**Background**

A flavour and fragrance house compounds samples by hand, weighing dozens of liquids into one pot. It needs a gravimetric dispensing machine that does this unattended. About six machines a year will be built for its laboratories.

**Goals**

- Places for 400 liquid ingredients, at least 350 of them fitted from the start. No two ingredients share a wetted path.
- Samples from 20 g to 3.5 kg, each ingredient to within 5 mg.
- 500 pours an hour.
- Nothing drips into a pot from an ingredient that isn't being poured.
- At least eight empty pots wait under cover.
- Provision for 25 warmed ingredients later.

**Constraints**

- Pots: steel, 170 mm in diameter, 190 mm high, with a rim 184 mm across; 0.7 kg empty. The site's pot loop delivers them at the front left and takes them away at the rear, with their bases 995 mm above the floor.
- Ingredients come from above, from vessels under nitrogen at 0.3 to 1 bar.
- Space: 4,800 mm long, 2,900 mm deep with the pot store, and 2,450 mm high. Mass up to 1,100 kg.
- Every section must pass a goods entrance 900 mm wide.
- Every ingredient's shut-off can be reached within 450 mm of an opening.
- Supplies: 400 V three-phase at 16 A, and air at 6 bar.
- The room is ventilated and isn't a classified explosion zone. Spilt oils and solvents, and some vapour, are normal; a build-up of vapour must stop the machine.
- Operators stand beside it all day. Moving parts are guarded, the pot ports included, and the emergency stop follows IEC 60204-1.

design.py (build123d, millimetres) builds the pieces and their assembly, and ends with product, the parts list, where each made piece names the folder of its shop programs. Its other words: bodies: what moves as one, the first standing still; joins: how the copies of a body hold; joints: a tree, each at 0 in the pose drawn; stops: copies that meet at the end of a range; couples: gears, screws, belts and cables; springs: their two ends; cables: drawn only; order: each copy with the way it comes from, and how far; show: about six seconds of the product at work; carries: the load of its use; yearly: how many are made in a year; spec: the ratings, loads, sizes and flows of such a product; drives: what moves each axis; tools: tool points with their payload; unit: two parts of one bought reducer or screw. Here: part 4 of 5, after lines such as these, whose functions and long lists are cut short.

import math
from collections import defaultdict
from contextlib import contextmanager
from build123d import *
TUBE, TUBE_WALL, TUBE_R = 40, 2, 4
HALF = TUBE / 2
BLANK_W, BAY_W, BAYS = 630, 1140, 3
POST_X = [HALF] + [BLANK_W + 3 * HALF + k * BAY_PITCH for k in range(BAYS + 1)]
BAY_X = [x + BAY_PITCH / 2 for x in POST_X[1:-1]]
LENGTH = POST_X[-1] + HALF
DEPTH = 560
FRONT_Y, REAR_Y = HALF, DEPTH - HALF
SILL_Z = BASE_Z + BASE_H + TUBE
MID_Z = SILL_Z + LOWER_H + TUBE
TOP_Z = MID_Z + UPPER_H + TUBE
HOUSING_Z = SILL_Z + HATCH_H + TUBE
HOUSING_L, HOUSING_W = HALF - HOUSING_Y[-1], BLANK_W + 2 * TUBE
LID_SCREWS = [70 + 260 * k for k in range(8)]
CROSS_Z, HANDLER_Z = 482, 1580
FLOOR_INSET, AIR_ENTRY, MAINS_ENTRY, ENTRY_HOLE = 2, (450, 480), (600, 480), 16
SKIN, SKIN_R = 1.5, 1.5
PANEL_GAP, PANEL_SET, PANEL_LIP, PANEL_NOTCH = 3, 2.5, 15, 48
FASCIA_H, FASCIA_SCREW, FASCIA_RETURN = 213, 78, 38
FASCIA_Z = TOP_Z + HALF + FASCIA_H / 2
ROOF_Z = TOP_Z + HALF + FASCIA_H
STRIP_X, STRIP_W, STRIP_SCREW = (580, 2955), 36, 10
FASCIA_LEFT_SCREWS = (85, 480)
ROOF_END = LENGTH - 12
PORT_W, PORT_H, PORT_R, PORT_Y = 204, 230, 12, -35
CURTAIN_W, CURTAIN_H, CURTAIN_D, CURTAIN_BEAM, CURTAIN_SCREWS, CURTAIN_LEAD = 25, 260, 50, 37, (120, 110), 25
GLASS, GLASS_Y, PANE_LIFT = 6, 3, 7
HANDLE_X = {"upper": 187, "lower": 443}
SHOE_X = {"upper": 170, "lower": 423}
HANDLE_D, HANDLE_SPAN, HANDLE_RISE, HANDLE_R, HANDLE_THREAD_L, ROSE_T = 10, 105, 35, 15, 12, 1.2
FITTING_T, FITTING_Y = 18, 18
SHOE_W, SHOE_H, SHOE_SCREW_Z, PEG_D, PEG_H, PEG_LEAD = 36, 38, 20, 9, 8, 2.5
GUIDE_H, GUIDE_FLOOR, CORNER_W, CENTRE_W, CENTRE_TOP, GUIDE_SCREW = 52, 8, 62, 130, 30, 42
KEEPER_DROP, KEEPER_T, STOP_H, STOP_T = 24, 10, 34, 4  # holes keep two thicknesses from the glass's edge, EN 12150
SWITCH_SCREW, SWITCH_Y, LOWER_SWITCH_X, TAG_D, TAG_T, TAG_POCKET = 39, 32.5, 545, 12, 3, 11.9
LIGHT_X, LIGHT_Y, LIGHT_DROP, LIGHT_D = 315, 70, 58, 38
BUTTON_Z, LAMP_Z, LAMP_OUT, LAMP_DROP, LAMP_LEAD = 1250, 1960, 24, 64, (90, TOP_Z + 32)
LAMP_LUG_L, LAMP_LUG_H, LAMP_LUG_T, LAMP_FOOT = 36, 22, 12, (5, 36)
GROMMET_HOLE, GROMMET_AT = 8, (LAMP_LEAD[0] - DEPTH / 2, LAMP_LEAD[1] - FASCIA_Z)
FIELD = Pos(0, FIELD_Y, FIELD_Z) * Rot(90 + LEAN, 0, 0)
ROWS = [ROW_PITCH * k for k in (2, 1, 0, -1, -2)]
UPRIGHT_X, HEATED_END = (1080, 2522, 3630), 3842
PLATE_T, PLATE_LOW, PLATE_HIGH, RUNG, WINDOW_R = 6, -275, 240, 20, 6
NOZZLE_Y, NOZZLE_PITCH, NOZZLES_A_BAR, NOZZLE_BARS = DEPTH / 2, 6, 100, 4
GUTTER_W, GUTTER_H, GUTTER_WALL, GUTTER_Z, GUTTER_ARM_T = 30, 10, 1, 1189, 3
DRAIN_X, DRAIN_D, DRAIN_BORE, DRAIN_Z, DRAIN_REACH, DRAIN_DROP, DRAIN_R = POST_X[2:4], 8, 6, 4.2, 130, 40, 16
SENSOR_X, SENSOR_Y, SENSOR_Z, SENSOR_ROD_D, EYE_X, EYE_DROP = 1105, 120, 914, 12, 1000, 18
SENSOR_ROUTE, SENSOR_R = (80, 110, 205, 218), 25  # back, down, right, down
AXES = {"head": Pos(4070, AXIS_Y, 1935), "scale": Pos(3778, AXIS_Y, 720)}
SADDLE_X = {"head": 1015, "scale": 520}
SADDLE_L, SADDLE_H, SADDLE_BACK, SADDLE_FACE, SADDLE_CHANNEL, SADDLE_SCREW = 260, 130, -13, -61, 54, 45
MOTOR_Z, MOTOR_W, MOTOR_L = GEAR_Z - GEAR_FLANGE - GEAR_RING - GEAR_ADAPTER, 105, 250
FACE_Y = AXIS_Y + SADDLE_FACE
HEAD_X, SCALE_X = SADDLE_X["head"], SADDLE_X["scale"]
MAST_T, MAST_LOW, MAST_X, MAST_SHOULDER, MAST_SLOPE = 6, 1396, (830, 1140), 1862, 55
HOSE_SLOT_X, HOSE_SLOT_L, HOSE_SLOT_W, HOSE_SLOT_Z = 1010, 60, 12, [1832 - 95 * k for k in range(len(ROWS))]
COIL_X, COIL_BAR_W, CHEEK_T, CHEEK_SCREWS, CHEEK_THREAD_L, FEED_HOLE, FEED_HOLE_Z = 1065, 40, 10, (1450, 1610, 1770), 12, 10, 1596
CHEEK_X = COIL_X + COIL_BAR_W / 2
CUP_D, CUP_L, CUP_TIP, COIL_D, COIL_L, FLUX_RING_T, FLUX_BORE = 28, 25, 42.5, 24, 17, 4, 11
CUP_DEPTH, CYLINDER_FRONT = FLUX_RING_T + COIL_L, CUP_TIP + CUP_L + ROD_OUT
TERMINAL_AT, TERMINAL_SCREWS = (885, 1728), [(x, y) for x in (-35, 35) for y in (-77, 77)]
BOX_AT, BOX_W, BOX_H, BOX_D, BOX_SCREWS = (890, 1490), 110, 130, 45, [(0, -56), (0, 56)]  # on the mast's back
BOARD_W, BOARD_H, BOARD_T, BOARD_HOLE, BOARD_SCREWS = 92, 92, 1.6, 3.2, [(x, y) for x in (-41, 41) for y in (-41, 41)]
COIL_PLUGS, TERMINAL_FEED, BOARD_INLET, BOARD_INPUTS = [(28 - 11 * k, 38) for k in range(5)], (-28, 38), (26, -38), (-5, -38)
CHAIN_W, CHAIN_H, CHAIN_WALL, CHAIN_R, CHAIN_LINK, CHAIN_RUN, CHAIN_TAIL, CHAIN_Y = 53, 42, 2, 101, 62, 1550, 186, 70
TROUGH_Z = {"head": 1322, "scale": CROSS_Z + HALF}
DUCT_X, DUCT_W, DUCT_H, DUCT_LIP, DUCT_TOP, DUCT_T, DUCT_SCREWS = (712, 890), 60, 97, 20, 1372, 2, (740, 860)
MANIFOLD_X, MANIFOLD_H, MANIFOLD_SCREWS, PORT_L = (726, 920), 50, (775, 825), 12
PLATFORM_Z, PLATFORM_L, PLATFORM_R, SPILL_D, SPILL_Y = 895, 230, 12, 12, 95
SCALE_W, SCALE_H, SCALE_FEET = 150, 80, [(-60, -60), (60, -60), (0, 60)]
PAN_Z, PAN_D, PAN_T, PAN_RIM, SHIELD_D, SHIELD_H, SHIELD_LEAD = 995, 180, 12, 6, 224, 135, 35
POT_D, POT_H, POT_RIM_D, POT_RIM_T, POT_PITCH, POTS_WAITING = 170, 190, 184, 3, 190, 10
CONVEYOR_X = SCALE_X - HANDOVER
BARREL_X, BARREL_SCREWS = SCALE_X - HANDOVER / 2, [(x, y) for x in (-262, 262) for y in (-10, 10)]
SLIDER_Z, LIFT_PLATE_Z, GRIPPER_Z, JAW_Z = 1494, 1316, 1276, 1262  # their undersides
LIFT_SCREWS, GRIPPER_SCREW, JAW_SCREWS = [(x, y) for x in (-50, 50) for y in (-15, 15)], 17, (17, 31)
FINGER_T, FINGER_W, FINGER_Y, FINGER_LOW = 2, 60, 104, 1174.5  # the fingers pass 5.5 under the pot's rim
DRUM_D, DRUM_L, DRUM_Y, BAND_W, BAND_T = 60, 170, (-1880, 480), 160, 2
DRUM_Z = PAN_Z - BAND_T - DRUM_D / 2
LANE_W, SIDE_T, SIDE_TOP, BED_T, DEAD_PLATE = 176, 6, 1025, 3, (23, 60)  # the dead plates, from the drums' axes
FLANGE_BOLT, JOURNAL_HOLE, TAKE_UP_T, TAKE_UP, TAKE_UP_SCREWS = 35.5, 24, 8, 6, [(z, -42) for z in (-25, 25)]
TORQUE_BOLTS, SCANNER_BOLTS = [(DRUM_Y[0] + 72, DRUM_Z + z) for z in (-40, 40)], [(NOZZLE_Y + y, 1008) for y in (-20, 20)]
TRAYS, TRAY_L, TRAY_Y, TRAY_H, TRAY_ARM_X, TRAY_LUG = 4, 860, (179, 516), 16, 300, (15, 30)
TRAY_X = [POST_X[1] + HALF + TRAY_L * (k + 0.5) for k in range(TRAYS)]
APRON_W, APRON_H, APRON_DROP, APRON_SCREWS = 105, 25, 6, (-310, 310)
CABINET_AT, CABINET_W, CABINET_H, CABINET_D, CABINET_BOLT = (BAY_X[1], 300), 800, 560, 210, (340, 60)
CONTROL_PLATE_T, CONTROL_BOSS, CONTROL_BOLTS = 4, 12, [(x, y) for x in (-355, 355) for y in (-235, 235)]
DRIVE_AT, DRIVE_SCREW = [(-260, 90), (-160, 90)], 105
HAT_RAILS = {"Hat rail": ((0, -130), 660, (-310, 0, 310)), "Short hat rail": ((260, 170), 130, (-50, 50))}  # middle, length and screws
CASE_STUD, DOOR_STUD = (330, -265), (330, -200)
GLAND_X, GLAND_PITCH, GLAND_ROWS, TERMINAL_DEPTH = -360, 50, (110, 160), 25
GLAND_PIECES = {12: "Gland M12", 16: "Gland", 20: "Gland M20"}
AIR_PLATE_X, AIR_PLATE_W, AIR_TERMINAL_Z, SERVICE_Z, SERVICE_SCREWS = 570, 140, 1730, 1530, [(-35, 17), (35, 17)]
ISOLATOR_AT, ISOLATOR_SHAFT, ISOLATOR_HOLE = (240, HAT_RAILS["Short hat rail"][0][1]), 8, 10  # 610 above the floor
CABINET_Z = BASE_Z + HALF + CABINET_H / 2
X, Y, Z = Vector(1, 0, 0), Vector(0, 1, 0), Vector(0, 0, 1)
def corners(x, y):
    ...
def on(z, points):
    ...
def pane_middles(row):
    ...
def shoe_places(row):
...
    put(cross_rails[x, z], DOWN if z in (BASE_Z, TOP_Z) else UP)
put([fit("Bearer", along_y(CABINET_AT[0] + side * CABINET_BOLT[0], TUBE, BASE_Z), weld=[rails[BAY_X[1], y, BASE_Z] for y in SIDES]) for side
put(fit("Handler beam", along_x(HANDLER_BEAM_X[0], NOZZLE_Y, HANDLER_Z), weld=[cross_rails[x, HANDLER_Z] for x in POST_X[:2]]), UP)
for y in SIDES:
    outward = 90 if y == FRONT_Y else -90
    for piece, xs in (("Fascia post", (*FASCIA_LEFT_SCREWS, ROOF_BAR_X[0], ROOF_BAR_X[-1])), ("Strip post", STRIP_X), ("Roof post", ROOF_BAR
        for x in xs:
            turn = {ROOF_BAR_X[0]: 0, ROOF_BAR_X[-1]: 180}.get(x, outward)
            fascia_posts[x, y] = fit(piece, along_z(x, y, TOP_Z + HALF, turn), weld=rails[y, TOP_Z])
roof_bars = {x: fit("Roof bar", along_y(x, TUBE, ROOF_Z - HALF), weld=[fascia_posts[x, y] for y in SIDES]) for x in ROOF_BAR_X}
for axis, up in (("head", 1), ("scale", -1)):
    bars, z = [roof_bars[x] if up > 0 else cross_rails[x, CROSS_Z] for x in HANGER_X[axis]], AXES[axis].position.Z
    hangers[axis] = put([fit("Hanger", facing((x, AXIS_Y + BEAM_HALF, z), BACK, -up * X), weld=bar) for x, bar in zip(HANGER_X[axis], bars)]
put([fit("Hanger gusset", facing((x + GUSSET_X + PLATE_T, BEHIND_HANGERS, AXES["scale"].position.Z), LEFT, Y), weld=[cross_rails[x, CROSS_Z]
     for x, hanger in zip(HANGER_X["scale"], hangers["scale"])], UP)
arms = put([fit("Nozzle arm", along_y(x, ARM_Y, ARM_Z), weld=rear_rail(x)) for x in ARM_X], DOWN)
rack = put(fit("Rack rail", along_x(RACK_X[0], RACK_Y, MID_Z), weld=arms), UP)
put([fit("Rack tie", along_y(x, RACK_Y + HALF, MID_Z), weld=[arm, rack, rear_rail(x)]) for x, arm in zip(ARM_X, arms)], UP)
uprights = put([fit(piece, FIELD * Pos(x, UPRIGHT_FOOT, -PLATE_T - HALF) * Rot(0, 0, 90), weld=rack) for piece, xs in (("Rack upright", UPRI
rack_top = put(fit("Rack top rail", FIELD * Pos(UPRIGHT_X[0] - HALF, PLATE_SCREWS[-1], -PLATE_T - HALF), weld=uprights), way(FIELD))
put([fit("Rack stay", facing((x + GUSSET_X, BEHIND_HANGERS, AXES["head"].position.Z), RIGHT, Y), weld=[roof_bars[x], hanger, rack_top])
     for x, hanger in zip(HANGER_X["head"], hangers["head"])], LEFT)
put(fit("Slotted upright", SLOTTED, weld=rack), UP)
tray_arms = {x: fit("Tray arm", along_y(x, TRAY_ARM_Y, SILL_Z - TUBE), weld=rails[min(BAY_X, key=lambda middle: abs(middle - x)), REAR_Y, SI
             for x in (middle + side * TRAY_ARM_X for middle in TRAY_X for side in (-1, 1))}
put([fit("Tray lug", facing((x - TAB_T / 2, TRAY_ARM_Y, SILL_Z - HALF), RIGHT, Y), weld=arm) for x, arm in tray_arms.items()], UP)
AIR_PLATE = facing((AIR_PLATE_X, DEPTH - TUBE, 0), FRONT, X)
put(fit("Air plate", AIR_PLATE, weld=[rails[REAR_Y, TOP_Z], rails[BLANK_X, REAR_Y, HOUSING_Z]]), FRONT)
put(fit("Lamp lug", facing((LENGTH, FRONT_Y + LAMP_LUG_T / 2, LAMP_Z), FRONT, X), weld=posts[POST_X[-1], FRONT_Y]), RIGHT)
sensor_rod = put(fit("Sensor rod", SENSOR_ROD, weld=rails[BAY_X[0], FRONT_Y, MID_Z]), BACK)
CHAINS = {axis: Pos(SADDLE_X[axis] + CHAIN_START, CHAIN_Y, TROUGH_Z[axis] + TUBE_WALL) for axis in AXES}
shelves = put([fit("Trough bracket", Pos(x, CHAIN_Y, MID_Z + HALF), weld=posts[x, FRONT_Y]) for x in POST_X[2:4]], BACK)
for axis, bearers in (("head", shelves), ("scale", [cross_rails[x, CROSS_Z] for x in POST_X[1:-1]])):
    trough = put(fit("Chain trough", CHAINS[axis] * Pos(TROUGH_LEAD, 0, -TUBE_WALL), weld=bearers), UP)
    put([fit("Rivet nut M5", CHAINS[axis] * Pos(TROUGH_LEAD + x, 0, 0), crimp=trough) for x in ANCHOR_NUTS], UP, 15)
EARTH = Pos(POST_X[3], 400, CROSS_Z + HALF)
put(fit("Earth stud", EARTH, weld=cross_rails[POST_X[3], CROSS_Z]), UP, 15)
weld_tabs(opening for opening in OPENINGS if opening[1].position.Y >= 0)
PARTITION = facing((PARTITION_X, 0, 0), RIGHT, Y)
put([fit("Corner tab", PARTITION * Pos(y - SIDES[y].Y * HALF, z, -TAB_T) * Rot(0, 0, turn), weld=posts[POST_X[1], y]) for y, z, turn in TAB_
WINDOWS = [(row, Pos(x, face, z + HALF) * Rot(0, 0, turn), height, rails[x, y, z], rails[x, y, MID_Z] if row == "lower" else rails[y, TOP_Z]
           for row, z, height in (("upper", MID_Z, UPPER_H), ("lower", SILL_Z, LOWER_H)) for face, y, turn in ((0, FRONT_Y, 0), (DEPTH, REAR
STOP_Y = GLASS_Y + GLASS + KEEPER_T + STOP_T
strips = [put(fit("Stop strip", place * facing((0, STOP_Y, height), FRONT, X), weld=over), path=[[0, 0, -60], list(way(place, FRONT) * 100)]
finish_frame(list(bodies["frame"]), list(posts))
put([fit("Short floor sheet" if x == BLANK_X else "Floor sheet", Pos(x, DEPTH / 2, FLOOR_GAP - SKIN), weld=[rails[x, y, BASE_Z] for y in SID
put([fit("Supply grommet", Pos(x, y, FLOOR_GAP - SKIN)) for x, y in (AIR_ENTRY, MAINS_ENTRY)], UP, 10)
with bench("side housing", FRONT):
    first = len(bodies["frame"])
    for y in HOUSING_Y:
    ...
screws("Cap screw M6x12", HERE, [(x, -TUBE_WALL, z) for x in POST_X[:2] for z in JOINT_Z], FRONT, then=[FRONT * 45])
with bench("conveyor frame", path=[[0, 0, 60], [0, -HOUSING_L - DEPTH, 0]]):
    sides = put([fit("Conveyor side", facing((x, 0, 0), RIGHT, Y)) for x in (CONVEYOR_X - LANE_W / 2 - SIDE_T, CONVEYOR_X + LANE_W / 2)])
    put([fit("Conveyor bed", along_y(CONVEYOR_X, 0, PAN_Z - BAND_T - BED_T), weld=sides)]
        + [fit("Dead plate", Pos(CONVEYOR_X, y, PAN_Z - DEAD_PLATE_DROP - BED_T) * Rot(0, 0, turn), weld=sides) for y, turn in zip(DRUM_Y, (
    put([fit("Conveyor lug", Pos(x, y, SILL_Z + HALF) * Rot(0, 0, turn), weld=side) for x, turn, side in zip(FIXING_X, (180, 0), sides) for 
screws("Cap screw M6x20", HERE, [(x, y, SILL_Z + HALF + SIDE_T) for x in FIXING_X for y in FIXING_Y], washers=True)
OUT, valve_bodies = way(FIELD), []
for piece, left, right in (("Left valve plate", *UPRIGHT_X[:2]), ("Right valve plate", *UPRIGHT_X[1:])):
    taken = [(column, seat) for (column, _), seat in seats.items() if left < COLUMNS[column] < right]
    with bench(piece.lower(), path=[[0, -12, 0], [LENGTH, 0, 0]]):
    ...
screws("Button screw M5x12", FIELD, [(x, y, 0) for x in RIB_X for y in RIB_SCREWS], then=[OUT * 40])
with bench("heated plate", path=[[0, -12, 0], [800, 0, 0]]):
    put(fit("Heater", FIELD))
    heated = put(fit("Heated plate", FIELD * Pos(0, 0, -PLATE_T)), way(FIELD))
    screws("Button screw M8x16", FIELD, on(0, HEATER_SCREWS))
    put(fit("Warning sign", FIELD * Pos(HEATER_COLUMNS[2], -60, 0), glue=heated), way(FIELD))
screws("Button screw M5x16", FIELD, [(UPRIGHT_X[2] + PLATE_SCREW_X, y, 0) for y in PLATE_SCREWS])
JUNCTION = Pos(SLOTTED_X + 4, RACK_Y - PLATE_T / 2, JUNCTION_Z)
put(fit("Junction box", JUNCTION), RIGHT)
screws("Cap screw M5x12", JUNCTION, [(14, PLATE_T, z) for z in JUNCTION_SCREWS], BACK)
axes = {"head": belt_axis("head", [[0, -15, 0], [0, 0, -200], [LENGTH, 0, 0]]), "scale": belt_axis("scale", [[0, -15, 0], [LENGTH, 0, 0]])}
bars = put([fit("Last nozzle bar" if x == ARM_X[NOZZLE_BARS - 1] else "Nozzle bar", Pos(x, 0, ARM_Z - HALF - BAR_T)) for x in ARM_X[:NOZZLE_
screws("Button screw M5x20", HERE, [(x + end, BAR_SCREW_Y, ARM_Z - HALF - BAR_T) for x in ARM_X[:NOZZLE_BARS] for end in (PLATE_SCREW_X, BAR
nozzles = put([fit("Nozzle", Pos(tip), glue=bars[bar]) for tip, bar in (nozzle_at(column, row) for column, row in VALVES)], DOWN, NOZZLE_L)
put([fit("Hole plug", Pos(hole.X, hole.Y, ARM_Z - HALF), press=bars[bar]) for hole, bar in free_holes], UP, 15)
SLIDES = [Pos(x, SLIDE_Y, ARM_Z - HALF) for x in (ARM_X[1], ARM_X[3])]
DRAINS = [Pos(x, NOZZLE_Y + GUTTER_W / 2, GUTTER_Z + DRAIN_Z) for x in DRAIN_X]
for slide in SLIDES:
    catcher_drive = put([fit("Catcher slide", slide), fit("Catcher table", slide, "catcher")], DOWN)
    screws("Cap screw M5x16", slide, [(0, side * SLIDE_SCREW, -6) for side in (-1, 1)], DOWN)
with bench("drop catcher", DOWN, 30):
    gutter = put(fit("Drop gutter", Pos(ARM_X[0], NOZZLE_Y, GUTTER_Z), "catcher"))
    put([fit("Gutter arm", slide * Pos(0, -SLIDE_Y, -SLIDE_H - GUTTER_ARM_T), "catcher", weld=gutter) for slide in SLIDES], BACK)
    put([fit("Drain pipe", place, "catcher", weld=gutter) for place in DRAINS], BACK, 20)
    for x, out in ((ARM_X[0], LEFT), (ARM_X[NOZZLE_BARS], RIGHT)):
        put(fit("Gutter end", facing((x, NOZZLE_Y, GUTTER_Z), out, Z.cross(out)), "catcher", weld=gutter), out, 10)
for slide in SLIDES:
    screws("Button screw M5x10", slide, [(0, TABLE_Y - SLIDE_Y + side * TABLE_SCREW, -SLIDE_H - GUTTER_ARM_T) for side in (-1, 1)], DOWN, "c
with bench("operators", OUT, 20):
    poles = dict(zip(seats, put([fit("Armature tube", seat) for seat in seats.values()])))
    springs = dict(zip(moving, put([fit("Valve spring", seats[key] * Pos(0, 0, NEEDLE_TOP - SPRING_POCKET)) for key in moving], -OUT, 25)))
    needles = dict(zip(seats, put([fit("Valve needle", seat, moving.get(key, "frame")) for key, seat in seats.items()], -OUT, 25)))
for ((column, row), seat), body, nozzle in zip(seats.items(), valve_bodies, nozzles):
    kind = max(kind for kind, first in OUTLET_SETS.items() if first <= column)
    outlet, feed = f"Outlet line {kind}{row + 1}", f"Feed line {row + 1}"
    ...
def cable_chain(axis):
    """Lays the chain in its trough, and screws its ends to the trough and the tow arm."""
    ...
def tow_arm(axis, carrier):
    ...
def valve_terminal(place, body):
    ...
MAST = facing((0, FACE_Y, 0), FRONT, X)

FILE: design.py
TERMINAL, BOX = MAST * Pos(*TERMINAL_AT, MAST_T), MAST * Pos(*BOX_AT) * Rot(0, 180, 0)
CYLINDERS = [FIELD * Pos(COIL_X, row, CYLINDER_FRONT) for row in ROWS]
CYLINDER_BAR = FIELD * Pos(COIL_X, 0, CYLINDER_REAR)
coil_drives, coils = [], []
with bench("head", path=[[0, -2, 0], [0, 0, -30], [-60, 0, 0], [0, 0, -55.5], [0, -400, 0]]):
    mast = put(fit("Mast", MAST, "head"))
    tow_arm("head", mast)
    with bench("coil bar", BACK):
        cheek = put(fit("Cylinder cheek", facing((CHEEK_X, 0, 0), RIGHT, Y), "head"))
        put(fit("Cylinder bar", CYLINDER_BAR, "head", weld=cheek), LEFT)
        for k, place in enumerate(CYLINDERS, 1):
            with bench(f"coil {k}", -OUT, 50):
                coil_drives.append(put([fit("Coil cylinder", place, "head"), fit("Coil piston", place, f"coil {k}")]))
                mouth = place * Pos(0, 0, CUP_TIP - CYLINDER_FRONT)
                cup = put(fit("Coil cup", mouth, f"coil {k}"), -OUT, 20)
                coils.append(put(fit("Magnet coil", mouth * Pos(0, 0, FLUX_RING_T), f"coil {k}", glue=cup), -OUT, 25))
                put(fit("Flux ring", mouth, f"coil {k}", glue=cup), -OUT, 10)
        screws("Button screw M5x12", CYLINDER_BAR, on(MAST_T, BAR_SCREWS), body="head")
    screws("Button screw M5x16", MAST, [(CHEEK_X + CHEEK_T / 2, z, MAST_T) for z in CHEEK_SCREWS], body="head")
    valve_terminal(TERMINAL, "head")
    put(fit("Board box", BOX, "head"), BACK)
    screws("Cap screw M5x8", BOX, on(BOX_WALL, BOX_SCREWS), body="head")
    for entry, thread in BOX_ENTRIES.items():
        out = Y * math.copysign(1, entry[1])
        put(fit("Gland" if thread == 16 else "Coil gland", BOX * facing(entry, out, X), "head"), way(BOX, out), 12)
    put(fit("Coil board", BOX * Pos(0, 0, BOX_BOSS), "head"), BACK)
    screws("Cap screw M3x8", BOX, on(BOX_BOSS + BOARD_T, BOARD_SCREWS), body="head")
    put(fit("Board box lid", BOX * Pos(0, 0, BOX_D), "head"), BACK, 20)
    screws("Cap screw M4x12", BOX, on(BOX_D + BOX_WALL, LID_BOSSES), body="head")
SADDLE_BOLTS = {axis: [(SADDLE_X[axis] + x, FACE_Y - MAST_T, AXES[axis].position.Z + z) for x, z in corners(SADDLE_SCREW, SADDLE_SCREW)] for axis in AXES}
screws("Cap screw M8x20", HERE, SADDLE_BOLTS["head"], FRONT, "head")

# Left end of the upper chamber
put(fit("Partition", PARTITION), path=[[20, 0, 0], [0, -DEPTH, 0]])

screws("Button screw M5x8", PARTITION, on(SKIN, PARTITION_SCREWS))
DRYER = Pos(0, TUBE + DUCT_W / 2, DUCT_TOP)
with bench("air dryer", path=[[3, 5, 0], [0, 0, 40], [0, -200, 0]]):
    put(fit("Cable duct", DRYER * Rot(180, 0, 0)))
    put(fit("Air dryer", DRYER), UP)
    screws("Cap screw M5x10", DRYER, [(x, 0, -DUCT_T) for x in MANIFOLD_SCREWS], DOWN)
screws("Button screw M5x12", HERE, [(x, TUBE + DUCT_T, MID_Z) for x in DUCT_SCREWS], BACK, then=[BACK * 60])

# Scale carriage
SCALE = Pos(SCALE_X, NOZZLE_Y, PLATFORM_Z)
with bench("scale", path=[[0, -2, 0], [0, 0, 260], [0, -640, 0], [600, 0, 0]]):
    bracket = put(fit("Scale bracket", Pos(SCALE_X, PLATFORM_Y, PLATFORM_Z) * Rot(180, 0, 0), "scale"))
    tow_arm("scale", bracket)
    put(fit("Draught shield", SCALE, "scale", weld=bracket), UP)
    put(fit("Grommet", SCALE * facing((SHIELD_D / 2 - SKIN, 0, SHIELD_LEAD), RIGHT), "scale"), RIGHT, 10)
    put([case := fit("Scale case", SCALE, "scale"), cell := fit("Weigh cell", SCALE, "scale")], UP, 150)
    screws("Cap screw M5x12", SCALE, on(-MAST_T, SCALE_FEET), DOWN, "scale")
    pan = put(fit("Scale pan", Pos(SCALE_X, NOZZLE_Y, PAN_Z), "scale"), UP)
    screws("Cap screw M6x16", HERE, [(SCALE_X, NOZZLE_Y, PAN_Z - 7)], UP, "scale")
screws("Cap screw M8x20", HERE, SADDLE_BOLTS["scale"], FRONT, "scale")
for axis in AXES:
    cable_chain(axis)
put([fit("Apron", Pos(x, TUBE + SKIN + SKIN_R, SILL_Z + HALF - APRON_DROP) * Rot(0, 180, 0)) for x in BAY_X], path=[[0, 10, 0], [0, 0, 35], [0, -300, 0]])
screws("Button screw M5x10", HERE, [(x + along, TUBE + SKIN, SILL_Z) for x in BAY_X for along in APRON_SCREWS], BACK, then=[BACK * 120, UP * 100])
for x in TRAY_X:
    put(fit("Drip tray", Pos(x, sum(TRAY_Y) / 2, SILL_Z - HALF), rests=[tray_arms[x + side * TRAY_ARM_X] for side in (-1, 1)]), path=[[0, 0, 100], [LENGTH, 0, 0]])

DRUMS = {end: facing((CONVEYOR_X, y, DRUM_Z), RIGHT, Z) for end, y in zip(("drive drum", "return drum"), DRUM_Y)}
drums = {}
for (end, place), outward in zip(DRUMS.items(), (FRONT, BACK)):
    drums[end] = put(fit(end.capitalize(), place, end), path=[[0, 0, -250], list(outward * 300)])
    for out in (LEFT, RIGHT):
        seat, travel = facing(place.position + out * (LANE_W / 2 + SIDE_T), out, outward.cross(out)), 120 if out == RIGHT else 36
        put(fit("Take up plate", seat), out, travel)
        screws("Cap screw M6x16", seat, on(TAKE_UP_T, TAKE_UP_SCREWS), washers=True)
        seat *= Pos(0, 0, TAKE_UP_T)
        put([fit("Flange bearing", seat), fit("Flange bearing ring", seat, end, clamp=drums[end])], out, travel - TAKE_UP_T)
        screws("Cap screw M8x16", seat, [(side * FLANGE_BOLT, 0, 8) for side in (-1, 1)], washers=True)
put(fit("Drum key", DRUMS["drive drum"], "drive drum", press=drums["drive drum"]), UP, 20)
conveyor_drive = put([fit("Gearmotor", DRUMS["drive drum"]), fit("Gearmotor hub", DRUMS["drive drum"], "drive drum")], path=[[120, 0, 0], [0, 100, 0], [0, 0, 900]])
screws("Cap screw M6x45", HERE, [(CONVEYOR_X + GEARBOX_X[0] + 6, y, z) for y, z in TORQUE_BOLTS], RIGHT)
band = put(fit("Conveyor belt", Pos(CONVEYOR_X, 0, DRUM_Z)), in_place="threaded")
SCANNER = facing((CONVEYOR_X - LANE_W / 2 - SIDE_T, sum(y for y, _ in SCANNER_BOLTS) / 2, SCANNER_BOLTS[0][1]), LEFT, -Y)
put(fit("Scanner", SCANNER), LEFT, 30)
screws("Cap screw M6x10", SCANNER, [(side * 20, 0, 4) for side in (-1, 1)])
put([fit("Pot", Pos(CONVEYOR_X, NOZZLE_Y - POT_PITCH * k, PAN_Z), rests=band) for k in range(1, POTS_WAITING + 1)], UP, 100)
put(fit("Pot", Pos(SCALE_X, NOZZLE_Y, PAN_Z), "scale", rests=pan), UP, 100)

BARREL, SLIDER, LIFTER = (Pos(x, NOZZLE_Y, z) for x, z in ((BARREL_X, HANDLER_Z - HALF), (SCALE_X, HANDLER_Z - HALF), (SCALE_X, SLIDER_Z)))
GRIPPER = Pos(SCALE_X, NOZZLE_Y, GRIPPER_Z) * Rot(0, 0, 90)  # it opens across the conveyor, clear of the next pot
handover_drive = put([fit("Handover barrel", BARREL), fit("Handover slider", SLIDER, "handover")], DOWN)
screws("Cap screw M5x16", BARREL, on(-8, BARREL_SCREWS), DOWN)
lift_drive = put([fit("Lift cylinder", LIFTER, "handover"), fit("Lift plate", LIFTER, "lift")], DOWN)
screws("Cap screw M5x16", LIFTER, on(-8, LIFT_SCREWS), DOWN, "handover")
JAWS = {"left jaw": GRIPPER, "right jaw": GRIPPER * Rot(0, 0, 180)}
gripper, *jaws = put([fit("Gripper", GRIPPER, "lift"), *(fit("Gripper jaw", place, jaw) for jaw, place in JAWS.items())], DOWN, 30)
screws("Cap screw M5x50", GRIPPER, [(side * GRIPPER_SCREW, 0, 0) for side in (-1, 1)], DOWN, "lift")
for jaw, place in JAWS.items():
    put(fit("Finger", place * facing((0, FINGER_Y, FINGER_LOW - GRIPPER_Z), FRONT, X), jaw), path=[list(way(place, Y) * 30), [0, 400, 0]])
    screws("Button screw M5x10", place, [(0, y, JAW_Z - GRIPPER_Z - FINGER_T) for y in JAW_SCREWS], DOWN, jaw)
AIR_TERMINAL, SERVICE = (AIR_PLATE * Pos(0, z, PLATE_T) for z in (AIR_TERMINAL_Z, SERVICE_Z))
valve_terminal(AIR_TERMINAL, "frame")
put(fit("Service unit", SERVICE), FRONT)
screws("Cap screw M5x10", SERVICE, on(4, SERVICE_SCREWS), then=[FRONT * 100, LEFT * 700])

# Controls, in a sealed enclosure that opens to the rear
CABINET = facing((*CABINET_AT, CABINET_Z), BACK, LEFT)
CONTROLS = CABINET * Pos(0, 0, CONTROL_BOSS + CONTROL_PLATE_T)
put(fit("Enclosure", CABINET), BACK, 300)
screws("Cap screw M5x10", CABINET, [(x, y + SKIN, z) for x, y, z in CABINET_BOLTS], Y)
put([fit(GLAND_PIECES[GLAND_THREAD[name]], CABINET * facing(entry, Y)) for name, entry in CABINET_ENTRIES.items()], UP, 12)
ON_RAIL = {"Hat rail": (-295, ("Contactor", "Contactor", "Motor starter", "Power supply", "Safety relay", "Controller", "Terminal strip")),
           "Short hat rail": (ISOLATOR_AT[0] - RAIL_UNITS["Main isolator"][0] / 2, ("Main isolator", "Heater breaker"))}  # the first unit's edge, and the units
units = {}
with bench("controls", BACK, 300):
    put(fit("Control plate", CABINET * Pos(0, 0, CONTROL_BOSS)))
    put([fit("Servo drive", CONTROLS * Pos(*middle)) for middle in DRIVE_AT], BACK)
    screws("Cap screw M4x8", CONTROLS, on(4, DRIVE_SCREWS))
    hat_rails = put([fit(piece, CONTROLS * Pos(*middle)) for piece, (middle, *_) in HAT_RAILS.items()], BACK)
    screws("Cap screw M4x5", CONTROLS, on(1, RAIL_SCREWS))
    for rail, ((_, y), length, _), (edge, pieces) in zip(hat_rails, HAT_RAILS.values(), ON_RAIL.values()):
        for piece in pieces:
            place = CONTROLS * Pos(edge + RAIL_UNITS[piece][0] / 2, y)
            units[put(fit(piece, place, clamp=rail), way(CONTROLS, X), length)] = place  # their spring clips grip the rail
            edge += RAIL_UNITS[piece][0] + 3
screws("Cap screw M5x10", CONTROLS, on(0, CONTROL_BOLTS))
put(fit("Enclosure door", CABINET * Pos(0, 0, CABINET_D)), BACK, 100)
screws("Button screw M5x10", CABINET, on(CABINET_D + SKIN, DOOR_BOLTS))

# Lights and signals
LIGHTS = [Pos(x, LIGHT_Y, z - HALF - LIGHT_DROP) for z in (TOP_Z, MID_Z) for x in BAY_X]
PLUG_SIDE = [1, -1, -1, 1, -1, -1]
for k, (place, plug_side) in enumerate(zip(LIGHTS, PLUG_SIDE)):
    with bench(f"light {k + 1}", path=[[0, 5, 0], [0, 0, -130]]):
        light = put(fit("Tube light", place))
        for side in (-1, 1):
            put(fit("Light holder", place * Pos(side * LIGHT_X, 0, 0), clamp=light), side * X, 60)
        put(fit("Light plug", place * facing((plug_side * (LIGHT_X + 24), 0, 0), plug_side * X), press=light), plug_side * X, 20)
    screws("Cap screw M5x20", place, [(side * LIGHT_X, TUBE - LIGHT_Y + 10, LIGHT_DROP + HALF) for side in (-1, 1)], BACK,
           then=[X * 60, Z * 400] if k < BAYS else [X * 60, Z * -40, X * LENGTH])
POT_SENSOR, VAPOUR_SENSOR = Pos(EYE_X, SENSOR_Y, MID_Z - SENSOR_ROUTE[1]), Pos(SENSOR_X, SENSOR_Y, SENSOR_Z)
put([fit("Pot sensor", POT_SENSOR, clamp=sensor_rod), fit("Vapour sensor", VAPOUR_SENSOR, clamp=sensor_rod)], path=[[0, 0, -30], [0, -200, 0]])
LAMP = Pos(LENGTH + LAMP_OUT, FRONT_Y, LAMP_Z - LAMP_LUG_H / 2)
put([fit("Lamp base", LAMP), fit("Lamp dome", LAMP)], DOWN, 20)
put(fit("Reset button", facing((POST_X[2], 0, BUTTON_Z), FRONT), clamp="Button post-1"), FRONT, 30)
put(fit("Grommet", facing((POST_X[2], TUBE - (TUBE_WALL + SKIN) / 2, BUTTON_Z), BACK)), BACK, 8)

# Panes: each stands on two shoes over peg screws, and a magnet holds its top; it is lifted off the pegs and taken out
for (row, place, height, under, _), strip in zip(WINDOWS, strips):
    foot = place * Pos(0, FITTING_Y, 0)
    guides = [fit("Corner guide", foot * Rot(0, 0, turn) * Pos(-BAY_W / 2, 0, 0)) for turn in (0, 180)]
    put(guides + [fit("Centre guide", foot)] if row == "upper" else guides, UP)
    screws("Cap screw M5x16", foot, [(x, 0, GUIDE_FLOOR) for x in (*CORNER_SCREWS, *((-GUIDE_SCREW, GUIDE_SCREW) if row == "upper" else ()))],
           then=[Z * 60, way(place, FRONT) * 80])
    screws("Cap screw M5x8", foot, [(x, 0, 0) for x in shoe_places(row)])
    if row == "upper":
        put([fit("Pane switch", place * Pos(x, SWITCH_Y, 0)) for x in SWITCH_X], UP)
        screws("Cap screw M4x35", place, [(x + side * SWITCH_SCREW, SWITCH_Y, 25) for x in SWITCH_X for side in (-1, 1)])
    else:
        switch = place * facing((LOWER_SWITCH_X, STOP_Y + 16, height), FRONT, X)
        way_out = [Z * -150, way(place, FRONT) * 150]
        put(fit("Lower pane switch", switch), path=[list(move) for move in (way(place, Y) * 5, *way_out)])
        screws("Cap screw M4x20", switch, [(side * 8, -STOP_H / 2, 0) for side in (-1, 1)], DOWN, then=way_out)
for (row, place, height, under, _), strip in zip(WINDOWS, strips):
    out, inside, centres = way(place, FRONT), GLASS_Y + GLASS, pane_holes(row, height)
    for middle in pane_middles(row):
        sash = place * Pos(middle, 0, 0)
        with bench(f"pane {len(places['Upper pane']) + len(places['Lower pane']) + 1}", path=[[0, 0, PANE_LIFT - 1.5], list(out * 80)]):
            glass = put(fit(f"{row.capitalize()} pane", sash))
            put([fit("Rose", sash * facing((x, GLASS_Y, z), FRONT)) for x, z in centres["handle"]], out, 10)
            put([fit("Handle", sash * facing((side * HANDLE_X[row], GLASS_Y - ROSE_T, height / 2), FRONT, Z)) for side in (-1, 1)], out, 20)
            screws("Glass screw M5x16", sash, [(x, inside, z) for x, z in centres["handle"]], BACK)
            shoes = [fit("Pane shoe", sash * Pos(x, FITTING_Y, 0), rests=under) for x, _ in centres["shoe"]]
            put(shoes + [fit("Pot magnet", sash * facing((x, inside, z), BACK), magnet=strip) for x, z in centres["keeper"]], -out, 20)
            if row == "upper":
                pocket = (-math.copysign(SHOE_X[row], middle), FITTING_Y + FITTING_T / 2 - TAG_T, SHOE_SCREW_Z)
                put(fit("Coded tag", sash * facing(pocket, BACK), press=shoes[middle < 0]), -out, 10)
            else:
                put(fit("Long coded tag", sash * facing((LOWER_SWITCH_X, inside, height - 60), BACK), glue=glass), -out, 10)
            screws("Glass screw M5x20", sash, [(x, GLASS_Y, z) for x, z in centres["shoe"]], FRONT)
            screws("Glass screw M5x12", sash, [(x, GLASS_Y, z) for x, z in centres["keeper"]], FRONT)

# Panels, fascia and roof
FACES = defaultdict(list)
for piece, place, width, height in OPENINGS:
    face, out = place * Pos(0, 0, PANEL_SET), -way(place)
    FACES[piece].append(face)
    if piece in PORT_AT:
        with bench(piece.lower(), out, 40):
            name = put(fit(piece, face))
            put(fit("Port trim", face * Pos(*PORT_AT[piece])), out, 10)
            put([fit(bar, face * facing((x, PORT_Y, 0), DOWN, X * math.copysign(1, PORT_AT[piece][0] - x))) for bar, x in zip(("Light curtain", "Curtain mirror"), CURTAIN_X[piece])], out, 20)
            screws("Button screw M5x10", face, on(SKIN, CURTAIN_BOLTS[piece]))
            put(fit("Grommet", face * facing((*CURTAIN_ENTRY[piece], SKIN), DOWN)), out, 10)
    else:
        name = put(fit(piece, face), out, 30)
    screws("Button screw M5x8", face, on(0, panel_screws(width, height)), DOWN)
    if piece == "Switch panel":
        put(fit("Isolator handle", face * facing((*SWITCH_AT, 0), DOWN), clamp="Main isolator-1"), out, 30)
    if piece in STOP_AT:
        put(fit("Stop button", face * facing((*STOP_AT[piece], 0), DOWN), clamp=name), out)
LID = along_y(HOUSING_W / 2, -HOUSING_L, HOUSING_Z + HALF)
put(fit("Housing lid", LID), FRONT, 100)
screws("Button screw M5x10", LID, [(x, side * (HOUSING_W / 2 - HALF), SKIN) for x in LID_SCREWS for side in (-1, 1)])
for y, out in ((-SKIN, FRONT), (DEPTH + SKIN, BACK)):
    put([fit("Left fascia", facing((0, y, FASCIA_Z), -out, X)), fit("Right fascia", facing((ROOF_END, y, FASCIA_Z), -out, -X)),
         fit("Middle fascia", facing((sum(STRIP_X) / 2, y, FASCIA_Z), -out, X))], out)
    put([fit("Joint strip", facing((x, y, FASCIA_Z), out, Z.cross(out))) for x in STRIP_X], out)
    screws("Button screw M5x10", Pos(0, y, FASCIA_Z), [(x, 0, side * FASCIA_SCREW) for x in FASCIA_LEFT_SCREWS for side in (-1, 1)], out)
    screws("Button screw M5x12", Pos(0, y, FASCIA_Z), [(x + across, out.Y * SKIN, z) for x in STRIP_X for across, z in corners(STRIP_SCREW, FASCIA_SCREW)], out)
for x, out in ((-SKIN, LEFT), (ROOF_END + SKIN, RIGHT)):
    end = facing((x, DEPTH / 2, FASCIA_Z), out, Z.cross(out))
    put(fit("End fascia", end), out)
    put(fit("Grommet", end * Pos(*GROMMET_AT)), out, 10)
    screws("Button screw M5x12", end, on(SKIN, corners(DEPTH / 2 - HALF, FASCIA_SCREW)))
ROOF = Pos(0, DEPTH / 2, ROOF_Z + SKIN) * Rot(180, 0, 0)
put([fit(f"Roof {letter}", ROOF) for letter in "abcd"], UP)
screws("Button screw M5x10", ROOF, on(0, [screw for k in range(4) for screw in roof_screws(k)]), DOWN)


# Supply rails
#   400 V 3-phase 16 A: mains cable (5 x 2.5) -> main isolator -> two contactors in series -> both servo drives (3 A, 9 A peak), the motor starter (0.7 A)
#     and, by one phase through a 6 A, 30 mA breaker and a cable of its own (3 x 1.5), the heater (230 V, 0.9 A). The isolator also feeds the 24 V supply.
#   24 V 10 A: power supply -> fused terminal strip -> controller, safety relay, brakes (2 x 0.5 A, from the drives' outputs), lights (3 A), sensors, scale
#     and scanner. Through the safety relay: the dump valve, the starter's coils, the handler's valve terminal and the coil board (3 A), which passes it
#     on to the head's valve terminal. A coil pulls with 12 W, and the controller pulses it down to 2 W once the needle is up.
#   Earth: the mains cable's core -> terminal strip -> a wire each to the studs of enclosure, door and frame; motors and heater by their cables.
#   Air 6 bar: service unit with soft-start and dump valve -> the two valve terminals -> cylinders and gripper. The head's terminal, which vents over open
#     product, takes its air through the membrane dryer, and is set to 2 bar. The terminals' exhaust throttles set each cylinder's speed, out and back.
# The 115 W that are lost in the enclosure leave through its walls, at 14 K over the room.
# Signals
#   A fieldbus cable runs from the controller to each valve terminal. It works the air valves, and brings back both end switches of every cylinder and of
#     the gripper: the head moves only while all five coils are back, the scale only while the gripper is up, and a coil pulls only while the catcher is clear.
#   The controller switches the five coils by a cable to the coil board, and the conveyor by the starter's coils.
#   Each servo has a power cable (4 x 1.5 with a brake pair) and a resolver cable to its drive. The scale's limit switches run to the enclosure;
#     the head's, the sensors, the pane switches, the reset button, the lights and the lamp go through the junction box, each by a gland of its own.
# Stop circuit, IEC 60204-1 category 1
#   Four stop buttons, the pane switches (in series, row by row), the light curtains at both ports and the vapour sensor drop the safety relay. At once it
#     dumps the air, cuts coils and conveyor, and has the drives ramp down at 2 m/s2, which a full pot bears. After 1 s it sets safe torque off, lets the
#     brakes fall and opens both contactors, which also cuts the heater. The reset button closes it again.
#   The hatch is close to the scale's path. Within 900 of the handover the controller holds the scale to 0.5 m/s, at which no stop tips a pot over,
#     and there the hatch's curtain has the drives make their quick stop in place of the ramp.
#   A curtain is muted only while the belt moves the pots on by one place; handler and scale then stand.
# The links of each chain's straight runs are drawn as one thick cable round its harness
# Cable ties and clips are not drawn
cables = []


def runs(d, path, body="frame"):
    """Straight runs between corners that are rounded to four diameters, as (body, point, direction)."""
    path = [Vector(p) for k, p in enumerate(path) if k == 0 or Vector(p) != Vector(path[k - 1])]
    through = [(body, path[0], path[1] - path[0])]
    for before, corner, after in zip(path, path[1:], path[2:]):
        bend = min(4 * d, 0.48 * (corner - before).length, 0.48 * (after - corner).length)
        through += [(body, corner + (before - corner).normalized() * bend, corner - before), (body, corner + (after - corner).normalized() * bend, after - corner)]
    return through + [(body, path[-1], path[-1] - path[-2])]


def route(d, finish, *path, body="frame"):
    curve(d, finish, *runs(d, path, body))


def curve(d, finish, *through):
    """A free curve through (body, point, direction)."""
    cables.append({"d": d, "finish": finish, "through": [[body, list(Vector(p)), list(Vector(toward).normalized())] for body, p, toward in through]})


POWER, SIGNAL, SENSOR, SAFETY = "orange rubber", "grey rubber", "black rubber", "yellow rubber"
AIR, PTFE, GROUND = "#1e62d8 plastic", "#dbe9f2 plastic", "#9cc423 rubber"
DUCT_Y, LANE_Z, LOW_Z, RISER_X, BOX_RISER_X, UNDER_RACK_Z, LOFT_Z = 494, 793, 230, 4180, 3866, 1255, TOP_Z + 70


def terminal_of(unit, end=1, across=0):
    return point(units[unit], across, end * RAIL_UNITS[unit.rpartition("-")[0]][1] / 2, TERMINAL_DEPTH)


def drive_terminal(k, end, depth):
    return point(CONTROLS, DRIVE_AT[k][0], DRIVE_AT[k][1] + end * 95, depth)


def leaving(name, terminal, x, lane):
    """From a terminal up through the cable's gland in the enclosure, and along a lane under the drip trays as far as x."""
    entry = point(CABINET, *CABINET_ENTRIES[name])
    duct = [Vector(terminal.X, DUCT_Y, terminal.Z + 20), Vector(entry.X, DUCT_Y, entry.Z - 130)] if terminal.Z < entry.Z - 150 else []
    return [terminal, terminal + Z * 20, *duct, entry - Z * 45, Vector(entry.X, entry.Y, LANE_Z), Vector(entry.X + math.copysign(120, x - entry.X), lane, LANE_Z), Vector(x, lane, LANE_Z)]


def lead_out(name, finish, terminal, x, lane, *path):
    route(LEAD_D[name], finish, *leaving(name, terminal, x, lane), *path)


def from_box(n, z):
    """From a gland in the junction box's back, and up or down behind the slotted upright."""
    gland, lane = point(JUNCTION, *JUNCTION_GLANDS[n]), 440 + 5 * n
    return [gland, (gland.X, lane, gland.Z), (BOX_RISER_X, lane, gland.Z), (BOX_RISER_X, lane, z)]


# Inside the enclosure
for k, (a, b) in enumerate((("Contactor-1", "Contactor-2"), ("Contactor-2", "Motor starter-1"), ("Power supply-1", "Terminal strip-1"), ("Terminal strip-1", "Controller-1"),
                            ("Terminal strip-1", "Safety relay-1"), ("Safety relay-1", "Contactor-1"), ("Safety relay-1", "Contactor-2"), ("Safety relay-1", "Controller-1"),
                            ("Safety relay-1", "Motor starter-1"), ("Controller-1", "Motor starter-1"))):
    start, end = terminal_of(a, -1, 6), terminal_of(b, -1, -6)
    low = units[a].position.Z - 90 - 4 * k
    route(4, SENSOR, start, (start.X, start.Y, low), (end.X, end.Y, low), end)
for k, (a, b, finish) in enumerate((("Main isolator-1", "Contactor-1", SENSOR), ("Main isolator-1", "Power supply-1", SENSOR), ("Heater breaker-1", "Contactor-2", SENSOR),
                                    ("Main isolator-1", "Terminal strip-1", GROUND))):
    start, end = terminal_of(a, -1, 6 * k - 12), terminal_of(b, 1, -16)
    route(4, finish, start, (start.X, start.Y, 402 + 5 * k), (end.X, end.Y, 402 + 5 * k), end)
for k in range(len(DRIVE_AT)):
    for d, start, depth in ((6, terminal_of("Contactor-2", 1, 8 * k), 25), (4, terminal_of("Controller-1", 1, 8 * k - 80), 60), (4, terminal_of("Safety relay-1", 1, 5 * k - 20), 90)):
        end = drive_terminal(k, -1, depth)
        route(d, SENSOR, start, (start.X, start.Y, end.Z - 40), end - Z * 40, end)
for k, (stud, depth) in enumerate(((CASE_STUD, 14), (DOOR_STUD, CABINET_D - 12))):
    start, end = terminal_of("Terminal strip-1", -1, 30 + 12 * k), point(CABINET, *stud, depth)
    route(4, GROUND, start, (start.X, start.Y + 30, end.Z), (end.X, start.Y + 30, end.Z), end)
earth = point(EARTH, 0, 0, 12)
lead_out("earth", GROUND, terminal_of("Terminal strip-1", 1, 45), earth.X, 440, earth + Z * 60, earth)

# Mains, motors and heater
lead_out("mains", SENSOR, terminal_of("Main isolator-1"), *MAINS_ENTRY, (*MAINS_ENTRY, 10), (MAINS_ENTRY[0], DEPTH + 250, 10))

for k, axis in enumerate(AXES):
    for n, (lead, finish, plug) in enumerate(zip(("resolver", "motor"), ("green rubber", POWER), PLUGS)):
        name, socket, lane = f"{axis} {lead}", point(AXES[axis] * Pos(0, 0, MOTOR_Z), *plug), 378 - 28 * k + 14 * n
        x, rise = (RISER_X, [(RISER_X, lane, socket.Z - 110), (socket.X, lane, socket.Z - 110)]) if axis == "head" else (socket.X, [])
        lead_out(name, finish, drive_terminal(k, 1, GLAND_ROWS[n] - CONTROL_BOSS - CONTROL_PLATE_T), x, lane, *rise, (socket.X, lane, socket.Z), socket)
motor_end = point(DRUMS["drive drum"], -200, -25, sum(GEARBOX_X) / 2 + 59)
lead_out("conveyor", POWER, terminal_of("Motor starter-1"), 560, 370, (560, 370, LOW_Z), (560, motor_end.Y, LOW_Z), (560, motor_end.Y, motor_end.Z), motor_end)
inlet, below = (point(FIELD, HEATER_INLET[0], HEATER_INLET[1] - drop, HEATER_INLET[2]) for drop in (0, 200))
lead_out("heater", SENSOR, terminal_of("Heater breaker-1", 1, 2), RISER_X, 428, (RISER_X, 428, 1345), (inlet.X, 428, 1345), below, inlet)

# Junction box, 24 V only: lights, lamp, switches and sensors
JUNCTION_IN = [point(JUNCTION, x, -30, -73) for x in (52, 88, 124)]
JUNCTION_OUT = [point(JUNCTION, x, -30, 71) for x in (72, 122)]
for name, terminal, socket, lane in (("box supply", terminal_of("Terminal strip-1"), JUNCTION_IN[1], 405), ("box safety", terminal_of("Safety relay-1", 1, -10), JUNCTION_IN[0], 417)):
    lead_out(name, SIGNAL, terminal, RISER_X, lane, (RISER_X, lane, 1350), (socket.X, socket.Y, 1350), socket)
probe = point(FIELD, HEATED_END + 86, PROBE_Y, -PLATE_T - 8)
curve(5, SENSOR, ("frame", probe, X), ("frame", probe + Vector(30, 15, 5), (1, 1, 0)), ("frame", JUNCTION_OUT[0], DOWN))
start = JUNCTION_OUT[1]
route(4, SENSOR, start, start + Z * 60, (RISER_X, start.Y, start.Z + 60), (RISER_X, start.Y, LOFT_Z), (RISER_X, LAMP_LEAD[0], LOFT_Z), (RISER_X, *LAMP_LEAD),
      (LAMP.position.X, *LAMP_LEAD), (LAMP.position.X, FRONT_Y, LAMP_LEAD[1]), point(LAMP, 0, 0, 10))
start = JUNCTION_IN[2]
route(4, SENSOR, start, (start.X, start.Y, BUTTON_Z), (start.X, 104, BUTTON_Z), (POST_X[2], 104, BUTTON_Z), (POST_X[2], 24, BUTTON_Z))
glands = iter(range(len(JUNCTION_GLANDS)))
for k, switch in enumerate(axes["head"]["switches"]):
    lane = 200 + 5 * k
    route(4, SENSOR, *from_box(next(glands), LOFT_Z), (BOX_RISER_X, lane, LOFT_Z), (switch.X, lane, LOFT_Z), (switch.X, switch.Y + 34, LOFT_Z), switch + Y * 34, switch)
for k, (place, side) in enumerate(zip(LIGHTS, PLUG_SIDE)):
    plug = point(place, side * (LIGHT_X + 90), 0, 0)
    level, lane = LOFT_Z if plug.Z > MID_Z else UNDER_RACK_Z, LIGHT_Y + 6 * (k % BAYS)
    route(5, SENSOR, *from_box(next(glands), level), (BOX_RISER_X, lane, level), (plug.X + side * 50, lane, level), plug + X * side * 50, plug)
for sensor, socket in ((POT_SENSOR, (7, 13, -EYE_DROP)), (VAPOUR_SENSOR, (13, 0, 16))):
    socket = point(sensor, *socket)
    route(4, SENSOR, *from_box(next(glands), UNDER_RACK_Z), (BOX_RISER_X, socket.Y, UNDER_RACK_Z), (socket.X + 30, socket.Y, UNDER_RACK_Z), socket + X * 30, socket)
for k, (lane, level) in enumerate(((62, UNDER_RACK_Z), (505, 1325), (110, UNDER_RACK_Z), (500, 1200))):  # the rows of panes, as in WINDOWS
    sockets = [point(place, *seat) for row, place, height, _, _ in WINDOWS[BAYS * k:BAYS * (k + 1)]
               for seat in ([(x, SWITCH_Y + 5, 6) for x in SWITCH_X] if row == "upper" else [(LOWER_SWITCH_X, STOP_Y + 16, height - 70)])]
    start = [*from_box(next(glands), level), (BOX_RISER_X, lane, level)]
    for socket in sorted(sockets, key=lambda p: -p.X):
        route(4, SENSOR, *start, (socket.X + 8, lane, level), (socket.X + 8, lane, socket.Z), socket + X * 8)
        start = [socket - X * 8, (socket.X - 8, lane, socket.Z), (socket.X - 8, lane, level)]
for k, switch in enumerate(axes["scale"]["switches"]):
    lead_out(f"scale switch {k + 1}", SENSOR, terminal_of("Controller-1", 1, 6 * k - 60), switch.X, 325 + 6 * k, switch + Y * 20, switch)

# Stop buttons, light curtains, scanner and the air supply
stop_socket = lambda piece, k=0: point(FACES[piece][k], *STOP_AT[piece], 45)
for k, name in enumerate(("left stop", "right stop")):
    socket = stop_socket("Stop panel", k)
    lead_out(name, SAFETY, terminal_of("Safety relay-1", 1, 5 * k - 5), socket.X, 342, (socket.X, 342, 400), (socket.X, 120, 400), (socket.X, 120, socket.Z), socket)
socket = stop_socket("Port panel")
lead_out("port stop", SAFETY, terminal_of("Safety relay-1", 1, 5), socket.X, 382, (socket.X, 382, LOW_Z), (socket.X, socket.Y + 60, LOW_Z), socket + Y * 60, socket)
socket = stop_socket("Hatch panel")
lead_out("hatch stop", SAFETY, terminal_of("Safety relay-1", 1, 10), socket.X, 440, (socket.X, 440, socket.Z), socket)
for name, piece, lane in (("port curtain", "Port panel", 390), ("hatch curtain", "Hatch panel", 490)):
    inside, outside = (point(FACES[piece][0], *CURTAIN_ENTRY[piece], z) for z in (20, -CURTAIN_D / 2))
    rise = [(470, lane, LOW_Z), (470, inside.Y + 50, LOW_Z), (470, inside.Y + 50, inside.Z)] if inside.Y < 0 else [(470, lane, inside.Z)]
    lead_out(name, SAFETY, terminal_of("Safety relay-1", 1, 15), 470, lane, *rise, (470, inside.Y, inside.Z), inside, outside, outside + Z * CURTAIN_LEAD)
reader = point(SCANNER, 0, 60, 36)
lead_out("scanner", SIGNAL, terminal_of("Controller-1", 1, 20), 52, 410, (52, 410, reader.Z), (52, reader.Y, reader.Z), reader)
socket = point(SERVICE, *DUMP_PLUG)
lead_out("dump valve", SAFETY, terminal_of("Safety relay-1", 1, 20), socket.X, socket.Y, socket)
for name, terminal, port, lane in (("handler supply", terminal_of("Safety relay-1", 1, 20), TERMINAL_PLUG, 422), ("handler bus", terminal_of("Controller-1", 1, 40), TERMINAL_BUS, 431)):
    plug = point(AIR_TERMINAL, *port)
    lead_out(name, SIGNAL, terminal, 630, lane, (630, lane, plug.Z - 30), (plug.X, lane, plug.Z - 30), plug - Z * 30, plug)
air_in, air_out = (point(SERVICE, side * 40, 0, 34) for side in (-1, 1))
inlet = point(AIR_TERMINAL, *TERMINAL_AIR)
route(12, AIR, (AIR_ENTRY[0], DEPTH + 250, 10), (*AIR_ENTRY, 10), (*AIR_ENTRY, air_in.Z), air_in)
route(6, AIR, air_out, air_out + X * 30, (air_out.X + 30, air_out.Y, inlet.Z - 28), inlet - Z * 28, inlet)


def in_chain(axis, across=0):
    """The way through a chain, from its anchor round the loop to its moving end."""
    place = CHAINS[axis] * Pos(0, across, CHAIN_R + CHAIN_H / 2)
    loop = [place * Pos(CHAIN_RUN, 0, 0) * Rot(0, -turn, 0) for turn in range(0, 181, 30)]
    return [("frame", point(place, CHAIN_RUN - CHAIN_TAIL + 10, 0, -CHAIN_R), RIGHT), *((f"{axis} chain", point(link, 0, 0, -CHAIN_R), way(link, X)) for link in loop),
            (axis, point(place, 10, 0, CHAIN_R), LEFT)]


def chained(d, finish, axis, across, before, after):
    """A cable that comes by the corners before, runs through a chain, and goes on over the carriage by the corners after."""
    inside = in_chain(axis, across)
    (_, fixed, _), (_, moving, _) = inside[0], inside[-1]
    curve(d, finish, *runs(d, [*before, (before[-1][0], fixed.Y, fixed.Z), fixed]), *inside[1:-1], *runs(d, [moving, (after[0][0], moving.Y, moving.Z), *after], axis))


# Through the chains to the carriages
for axis in AXES:
    curve(CHAIN_H - 3 * CHAIN_WALL, "black plastic", *in_chain(axis))
beside, under, lead = SCALE_X + SADDLE_L / 2 + 8, PLATFORM_Z - 70, PLATFORM_Z + SHIELD_LEAD
chained(LEAD_D["scale"], SIGNAL, "scale", 0, [*leaving("scale", terminal_of("Controller-1", 1, 60), 1750, 358), (1750, 358, 580), (1750, CHAIN_Y, 580)],
        [(565, CHAIN_Y, under), (beside, 120, under), (beside, 156, under), (beside, 156, lead), (beside, NOZZLE_Y, lead), (SCALE_X + SCALE_W / 2, NOZZLE_Y, lead)])
to_terminal, to_coils, power_in, signals_in = (point(BOX, *entry) for entry in BOX_ENTRIES)
plug, inlet, bus = (point(TERMINAL, *port) for port in (TERMINAL_PLUG, TERMINAL_AIR, TERMINAL_BUS))
on_board = lambda x, y: point(BOX, x, y, BOX_BOSS + BOARD_T + 8)
into_box = lambda x, entry, drop, socket: [(x, FACE_Y - 30, trough_z + 2 * CHAIN_R), (x, FACE_Y - 30, entry.Z - drop), (x, entry.Y, entry.Z - drop), entry - Z * drop, entry + Z * 20, on_board(*socket)]
trough_z = TROUGH_Z["head"] + TUBE_WALL + CHAIN_H / 2
for name, finish, terminal, x, lane, across, after in (
        ("head supply", SENSOR, terminal_of("Safety relay-1", 1, 20), 668, 465, -10, into_box(1000, power_in, 55, BOARD_INLET)),
        ("coil signals", SENSOR, terminal_of("Controller-1", 1, 75), 677, 456, -3, into_box(990, signals_in, 64, BOARD_INPUTS)),
        ("head bus", SIGNAL, terminal_of("Controller-1", 1, 50), 685, 448, 3.5, [(1020, bus.Y - 30, bus.Z - 26), (bus.X, bus.Y - 30, bus.Z - 26), bus - Z * 20, bus])):
    chained(LEAD_D[name], finish, "head", across, [*leaving(name, terminal, x, lane), (x, lane, trough_z)], after)
wet, dry = (point(DRYER, *port) for port in DRYER_PORTS)
route(6, AIR, air_out, air_out + X * 70, (air_out.X + 70, air_out.Y, wet.Z), (air_out.X + 70, wet.Y, wet.Z), wet)
chained(6, AIR, "head", 10, [dry, (dry.X + 30, dry.Y, dry.Z)], [(1010, inlet.Y - 18, inlet.Z - 26), (inlet.X, inlet.Y - 18, inlet.Z - 26), inlet])
route(6, SIGNAL, on_board(*TERMINAL_FEED), to_terminal - Z * 12, *((x, y, FEED_HOLE_Z) for x, y in ((to_terminal.X, to_terminal.Y), (to_terminal.X, plug.Y), (plug.X, plug.Y))), plug, body="head")
for k, (place, ports) in enumerate(zip(CYLINDERS, TERMINAL_PORTS)):
    cup, entry = point(place, -CUP_D / 2, 0, CUP_TIP + LEAD_HOLE_Z - CYLINDER_FRONT), point(places["Coil gland"][0], *COIL_LEADS[k], 0)
    curve(COIL_LEAD_D, SENSOR, ("head", on_board(*COIL_PLUGS[k]), UP), ("head", entry - Z * 9, UP), ("head", entry + Z * 29, UP), ("head", (entry.X + 45, 215, entry.Z + 60), (1, 0.5, 0)),
          ("head", (972, 235, (entry.Z + 60 + cup.Z) / 2), (1, 0.3, (cup.Z - entry.Z - 60) / 60)), ("head", cup - X * 38, (1, 0.3, 0)), (f"coil {k + 1}", cup, RIGHT))
    for port, socket, rise in zip(ports, reversed(CYLINDER_PORTS), (-22, -14)):
        a, b, slot = point(TERMINAL, *port), point(place, *socket), Vector(HOSE_SLOT_X, FACE_Y - MAST_T, HOSE_SLOT_Z[k] + rise)
        curve(6, AIR, ("head", a, RIGHT), ("head", (slot.X - 24 + 3 * k, a.Y - 8, (2 * a.Z + slot.Z) / 3), (1, 0, (slot.Z - a.Z) / 40)),
              ("head", slot, BACK), ("head", slot + Y * MAST_T, BACK), ("head", b, RIGHT))
    a, b = point(TERMINAL, *TERMINAL_INPUTS[k]), point(place, *CYLINDER_SWITCH)
    route(3, SIGNAL, a, a - X * 16, (a.X - 16, 175, a.Z), (a.X - 16, b.Y, b.Z), b, body="head")

# Air and switch leads to the handler and the drop catcher, and the catcher's drains
ports = [[point(AIR_TERMINAL, *port) for port in pair] for pair in TERMINAL_PORTS]
inputs = [point(AIR_TERMINAL, *port) for port in TERMINAL_INPUTS]


def hanging(d, finish, start, out, body, socket):
    """A loop from the frame's valve terminal to a part of the handler that moves."""
    curve(d, finish, ("frame", start, out), ("frame", (start.X + 16 * out.X, 420, start.Z), FRONT), ("frame", (BARREL_X, 390, 1660), LEFT), ("frame", (BARREL_X - 60, 390, 1520), DOWN),
          (body, socket + Vector(-60, 70, -10), (1, -0.3, 0)), (body, socket, FRONT))


def to_catcher(x, lane, socket):
    return [(x, 450, 1450), (x, 450, GUTTER_Z - 12), (x + 90, lane, GUTTER_Z - 12), (socket.X - 70, lane, GUTTER_Z - 12), socket - X * 40, socket]


for n, side in enumerate((-1, 1)):
    lane, socket = 650 + 10 * n, point(BARREL, side * 235, 25, -30)
    a = ports[0][n]
    route(6, AIR, a, (lane, a.Y, a.Z), (lane, 420, a.Z), (lane, 420, socket.Z), (socket.X, 420, socket.Z), socket)
    hanging(4, AIR, ports[1][n], RIGHT, "handover", point(LIFTER, 0, 18, -55 + side * 35))
    hanging(4, AIR, ports[2][n], RIGHT, "lift", point(GRIPPER, 25, 28 + side * 10, 28))
    for pair, place in zip(ports[3:], SLIDES):
        a, socket = pair[n], point(place, -HALF, side * 30, -14)
        route(4, AIR, a, (lane, a.Y, a.Z), (lane, a.Y, 1500), *to_catcher(lane, socket.Y, socket))
a, socket = inputs[0], point(BARREL, 125, 29, -16)
route(3, SIGNAL, a, (socket.X, a.Y, a.Z), (socket.X, 420, a.Z), (socket.X, 420, socket.Z), socket)
hanging(3, SIGNAL, inputs[1], LEFT, "handover", point(LIFTER, 20, 22, -55))
hanging(3, SIGNAL, inputs[2], LEFT, "lift", point(GRIPPER, 29, -20, 28))
for a, place in zip(inputs[3:], SLIDES):
    route(3, SIGNAL, a, a - X * 16, (a.X - 16, 440, a.Z), (a.X - 16, 440, 1500), (642, 440, 1500), *to_catcher(642, 478, point(place, -HALF - 3, 0, -14)))
for place in DRAINS:  # pushed over the pipes, and drawn from their tips
    tip = point(place, 0, DRAIN_REACH, -DRAIN_DROP)
    route(DRAIN_D, PTFE, tip, (tip.X, tip.Y, SILL_Z + HALF), body="catcher")


def copies(name, piece):
    return [place * piece for place in places[name]]


if __name__ == "__main__":
    assembly = Compound(children=[
        *copies("Corner post", make_corner_post()),  # Corner post
        *copies("Inner post", make_inner_post()),  # Inner post
        *copies("Joint corner post", make_joint_corner_post()),  # Joint corner post
        *copies("Joint post", make_joint_post()),  # Joint post
        *copies("Button post", make_button_post()),  # Button post
        *copies("Front top rail", make_front_top_rail()),  # Front top rail
        *copies("Short rail", make_short_rail()),  # Short rail
        *copies("Conveyor rail", make_conveyor_rail()),  # Conveyor rail
        *copies("Bay rail", make_bay_rail()),  # Bay rail
        *copies("Sill rail", make_sill_rail()),  # Sill rail
        *copies("Rear sill rail", make_rear_sill_rail()),  # Rear sill rail
        *copies("Middle rail", make_middle_rail()),  # Middle rail
        *copies("Left middle rail", make_left_middle_rail()),  # Left middle rail
        *copies("Rear middle rail", make_rear_middle_rail()),  # Rear middle rail
        *copies("Rear top rail", make_rear_top_rail()),  # Rear top rail
        *copies("Cross rail", make_cross_rail()),  # Cross rail
        *copies("Bearer", make_bearer()),  # Bearer
        *copies("Handler beam", make_handler_beam()),  # Handler beam
        *copies("Floor sheet", make_floor_sheet()),  # Floor sheet
        *copies("Short floor sheet", make_short_floor_sheet()),  # Short floor sheet
        *copies("Supply grommet", make_grommet(ENTRY_HOLE)),  # Supply grommet
        *copies("Housing post", make_housing_post()),  # Housing post
        *copies("Bolted housing post", make_bolted_housing_post()),  # Bolted housing post
        *copies("Housing rail", make_housing_rail()),  # Housing rail
        *copies("Housing top rail", make_housing_top_rail()),  # Housing top rail
        *copies("Housing floor sheet", make_housing_floor_sheet()),  # Housing floor sheet

        *copies("Foot plate", make_foot_plate()),  # Foot plate
        *copies("Fascia post", make_fascia_post()),  # Fascia post
        *copies("Strip post", make_strip_post()),  # Strip post
        *copies("Roof post", make_roof_post()),  # Roof post
        *copies("Roof bar", make_roof_bar()),  # Roof bar
        *copies("Hanger", make_hanger()),  # Hanger
        *copies("Hanger gusset", make_hanger_gusset()),  # Hanger gusset
        *copies("Nozzle arm", make_nozzle_arm()),  # Nozzle arm
        *copies("Rack rail", make_rack_rail()),  # Rack rail
        *copies("Rack tie", make_rack_tie()),  # Rack tie
        *copies("Rack upright", make_rack_upright()),  # Rack upright
        *copies("Rack rib", make_rack_rib()),  # Rack rib
        *copies("Rack top rail", make_rack_top_rail()),  # Rack top rail
        *copies("Rack stay", make_rack_stay()),  # Rack stay
        *copies("Slotted upright", make_slotted_upright()),  # Slotted upright
        *copies("Tray arm", make_tray_arm()),  # Tray arm
        *copies("Tray lug", make_tray_lug()),  # Tray lug
        *copies("Partition", make_partition()),  # Partition
        *copies("Cable duct", make_cable_duct()),  # Cable duct
        *copies("Air dryer", make_air_dryer()),  # Air dryer
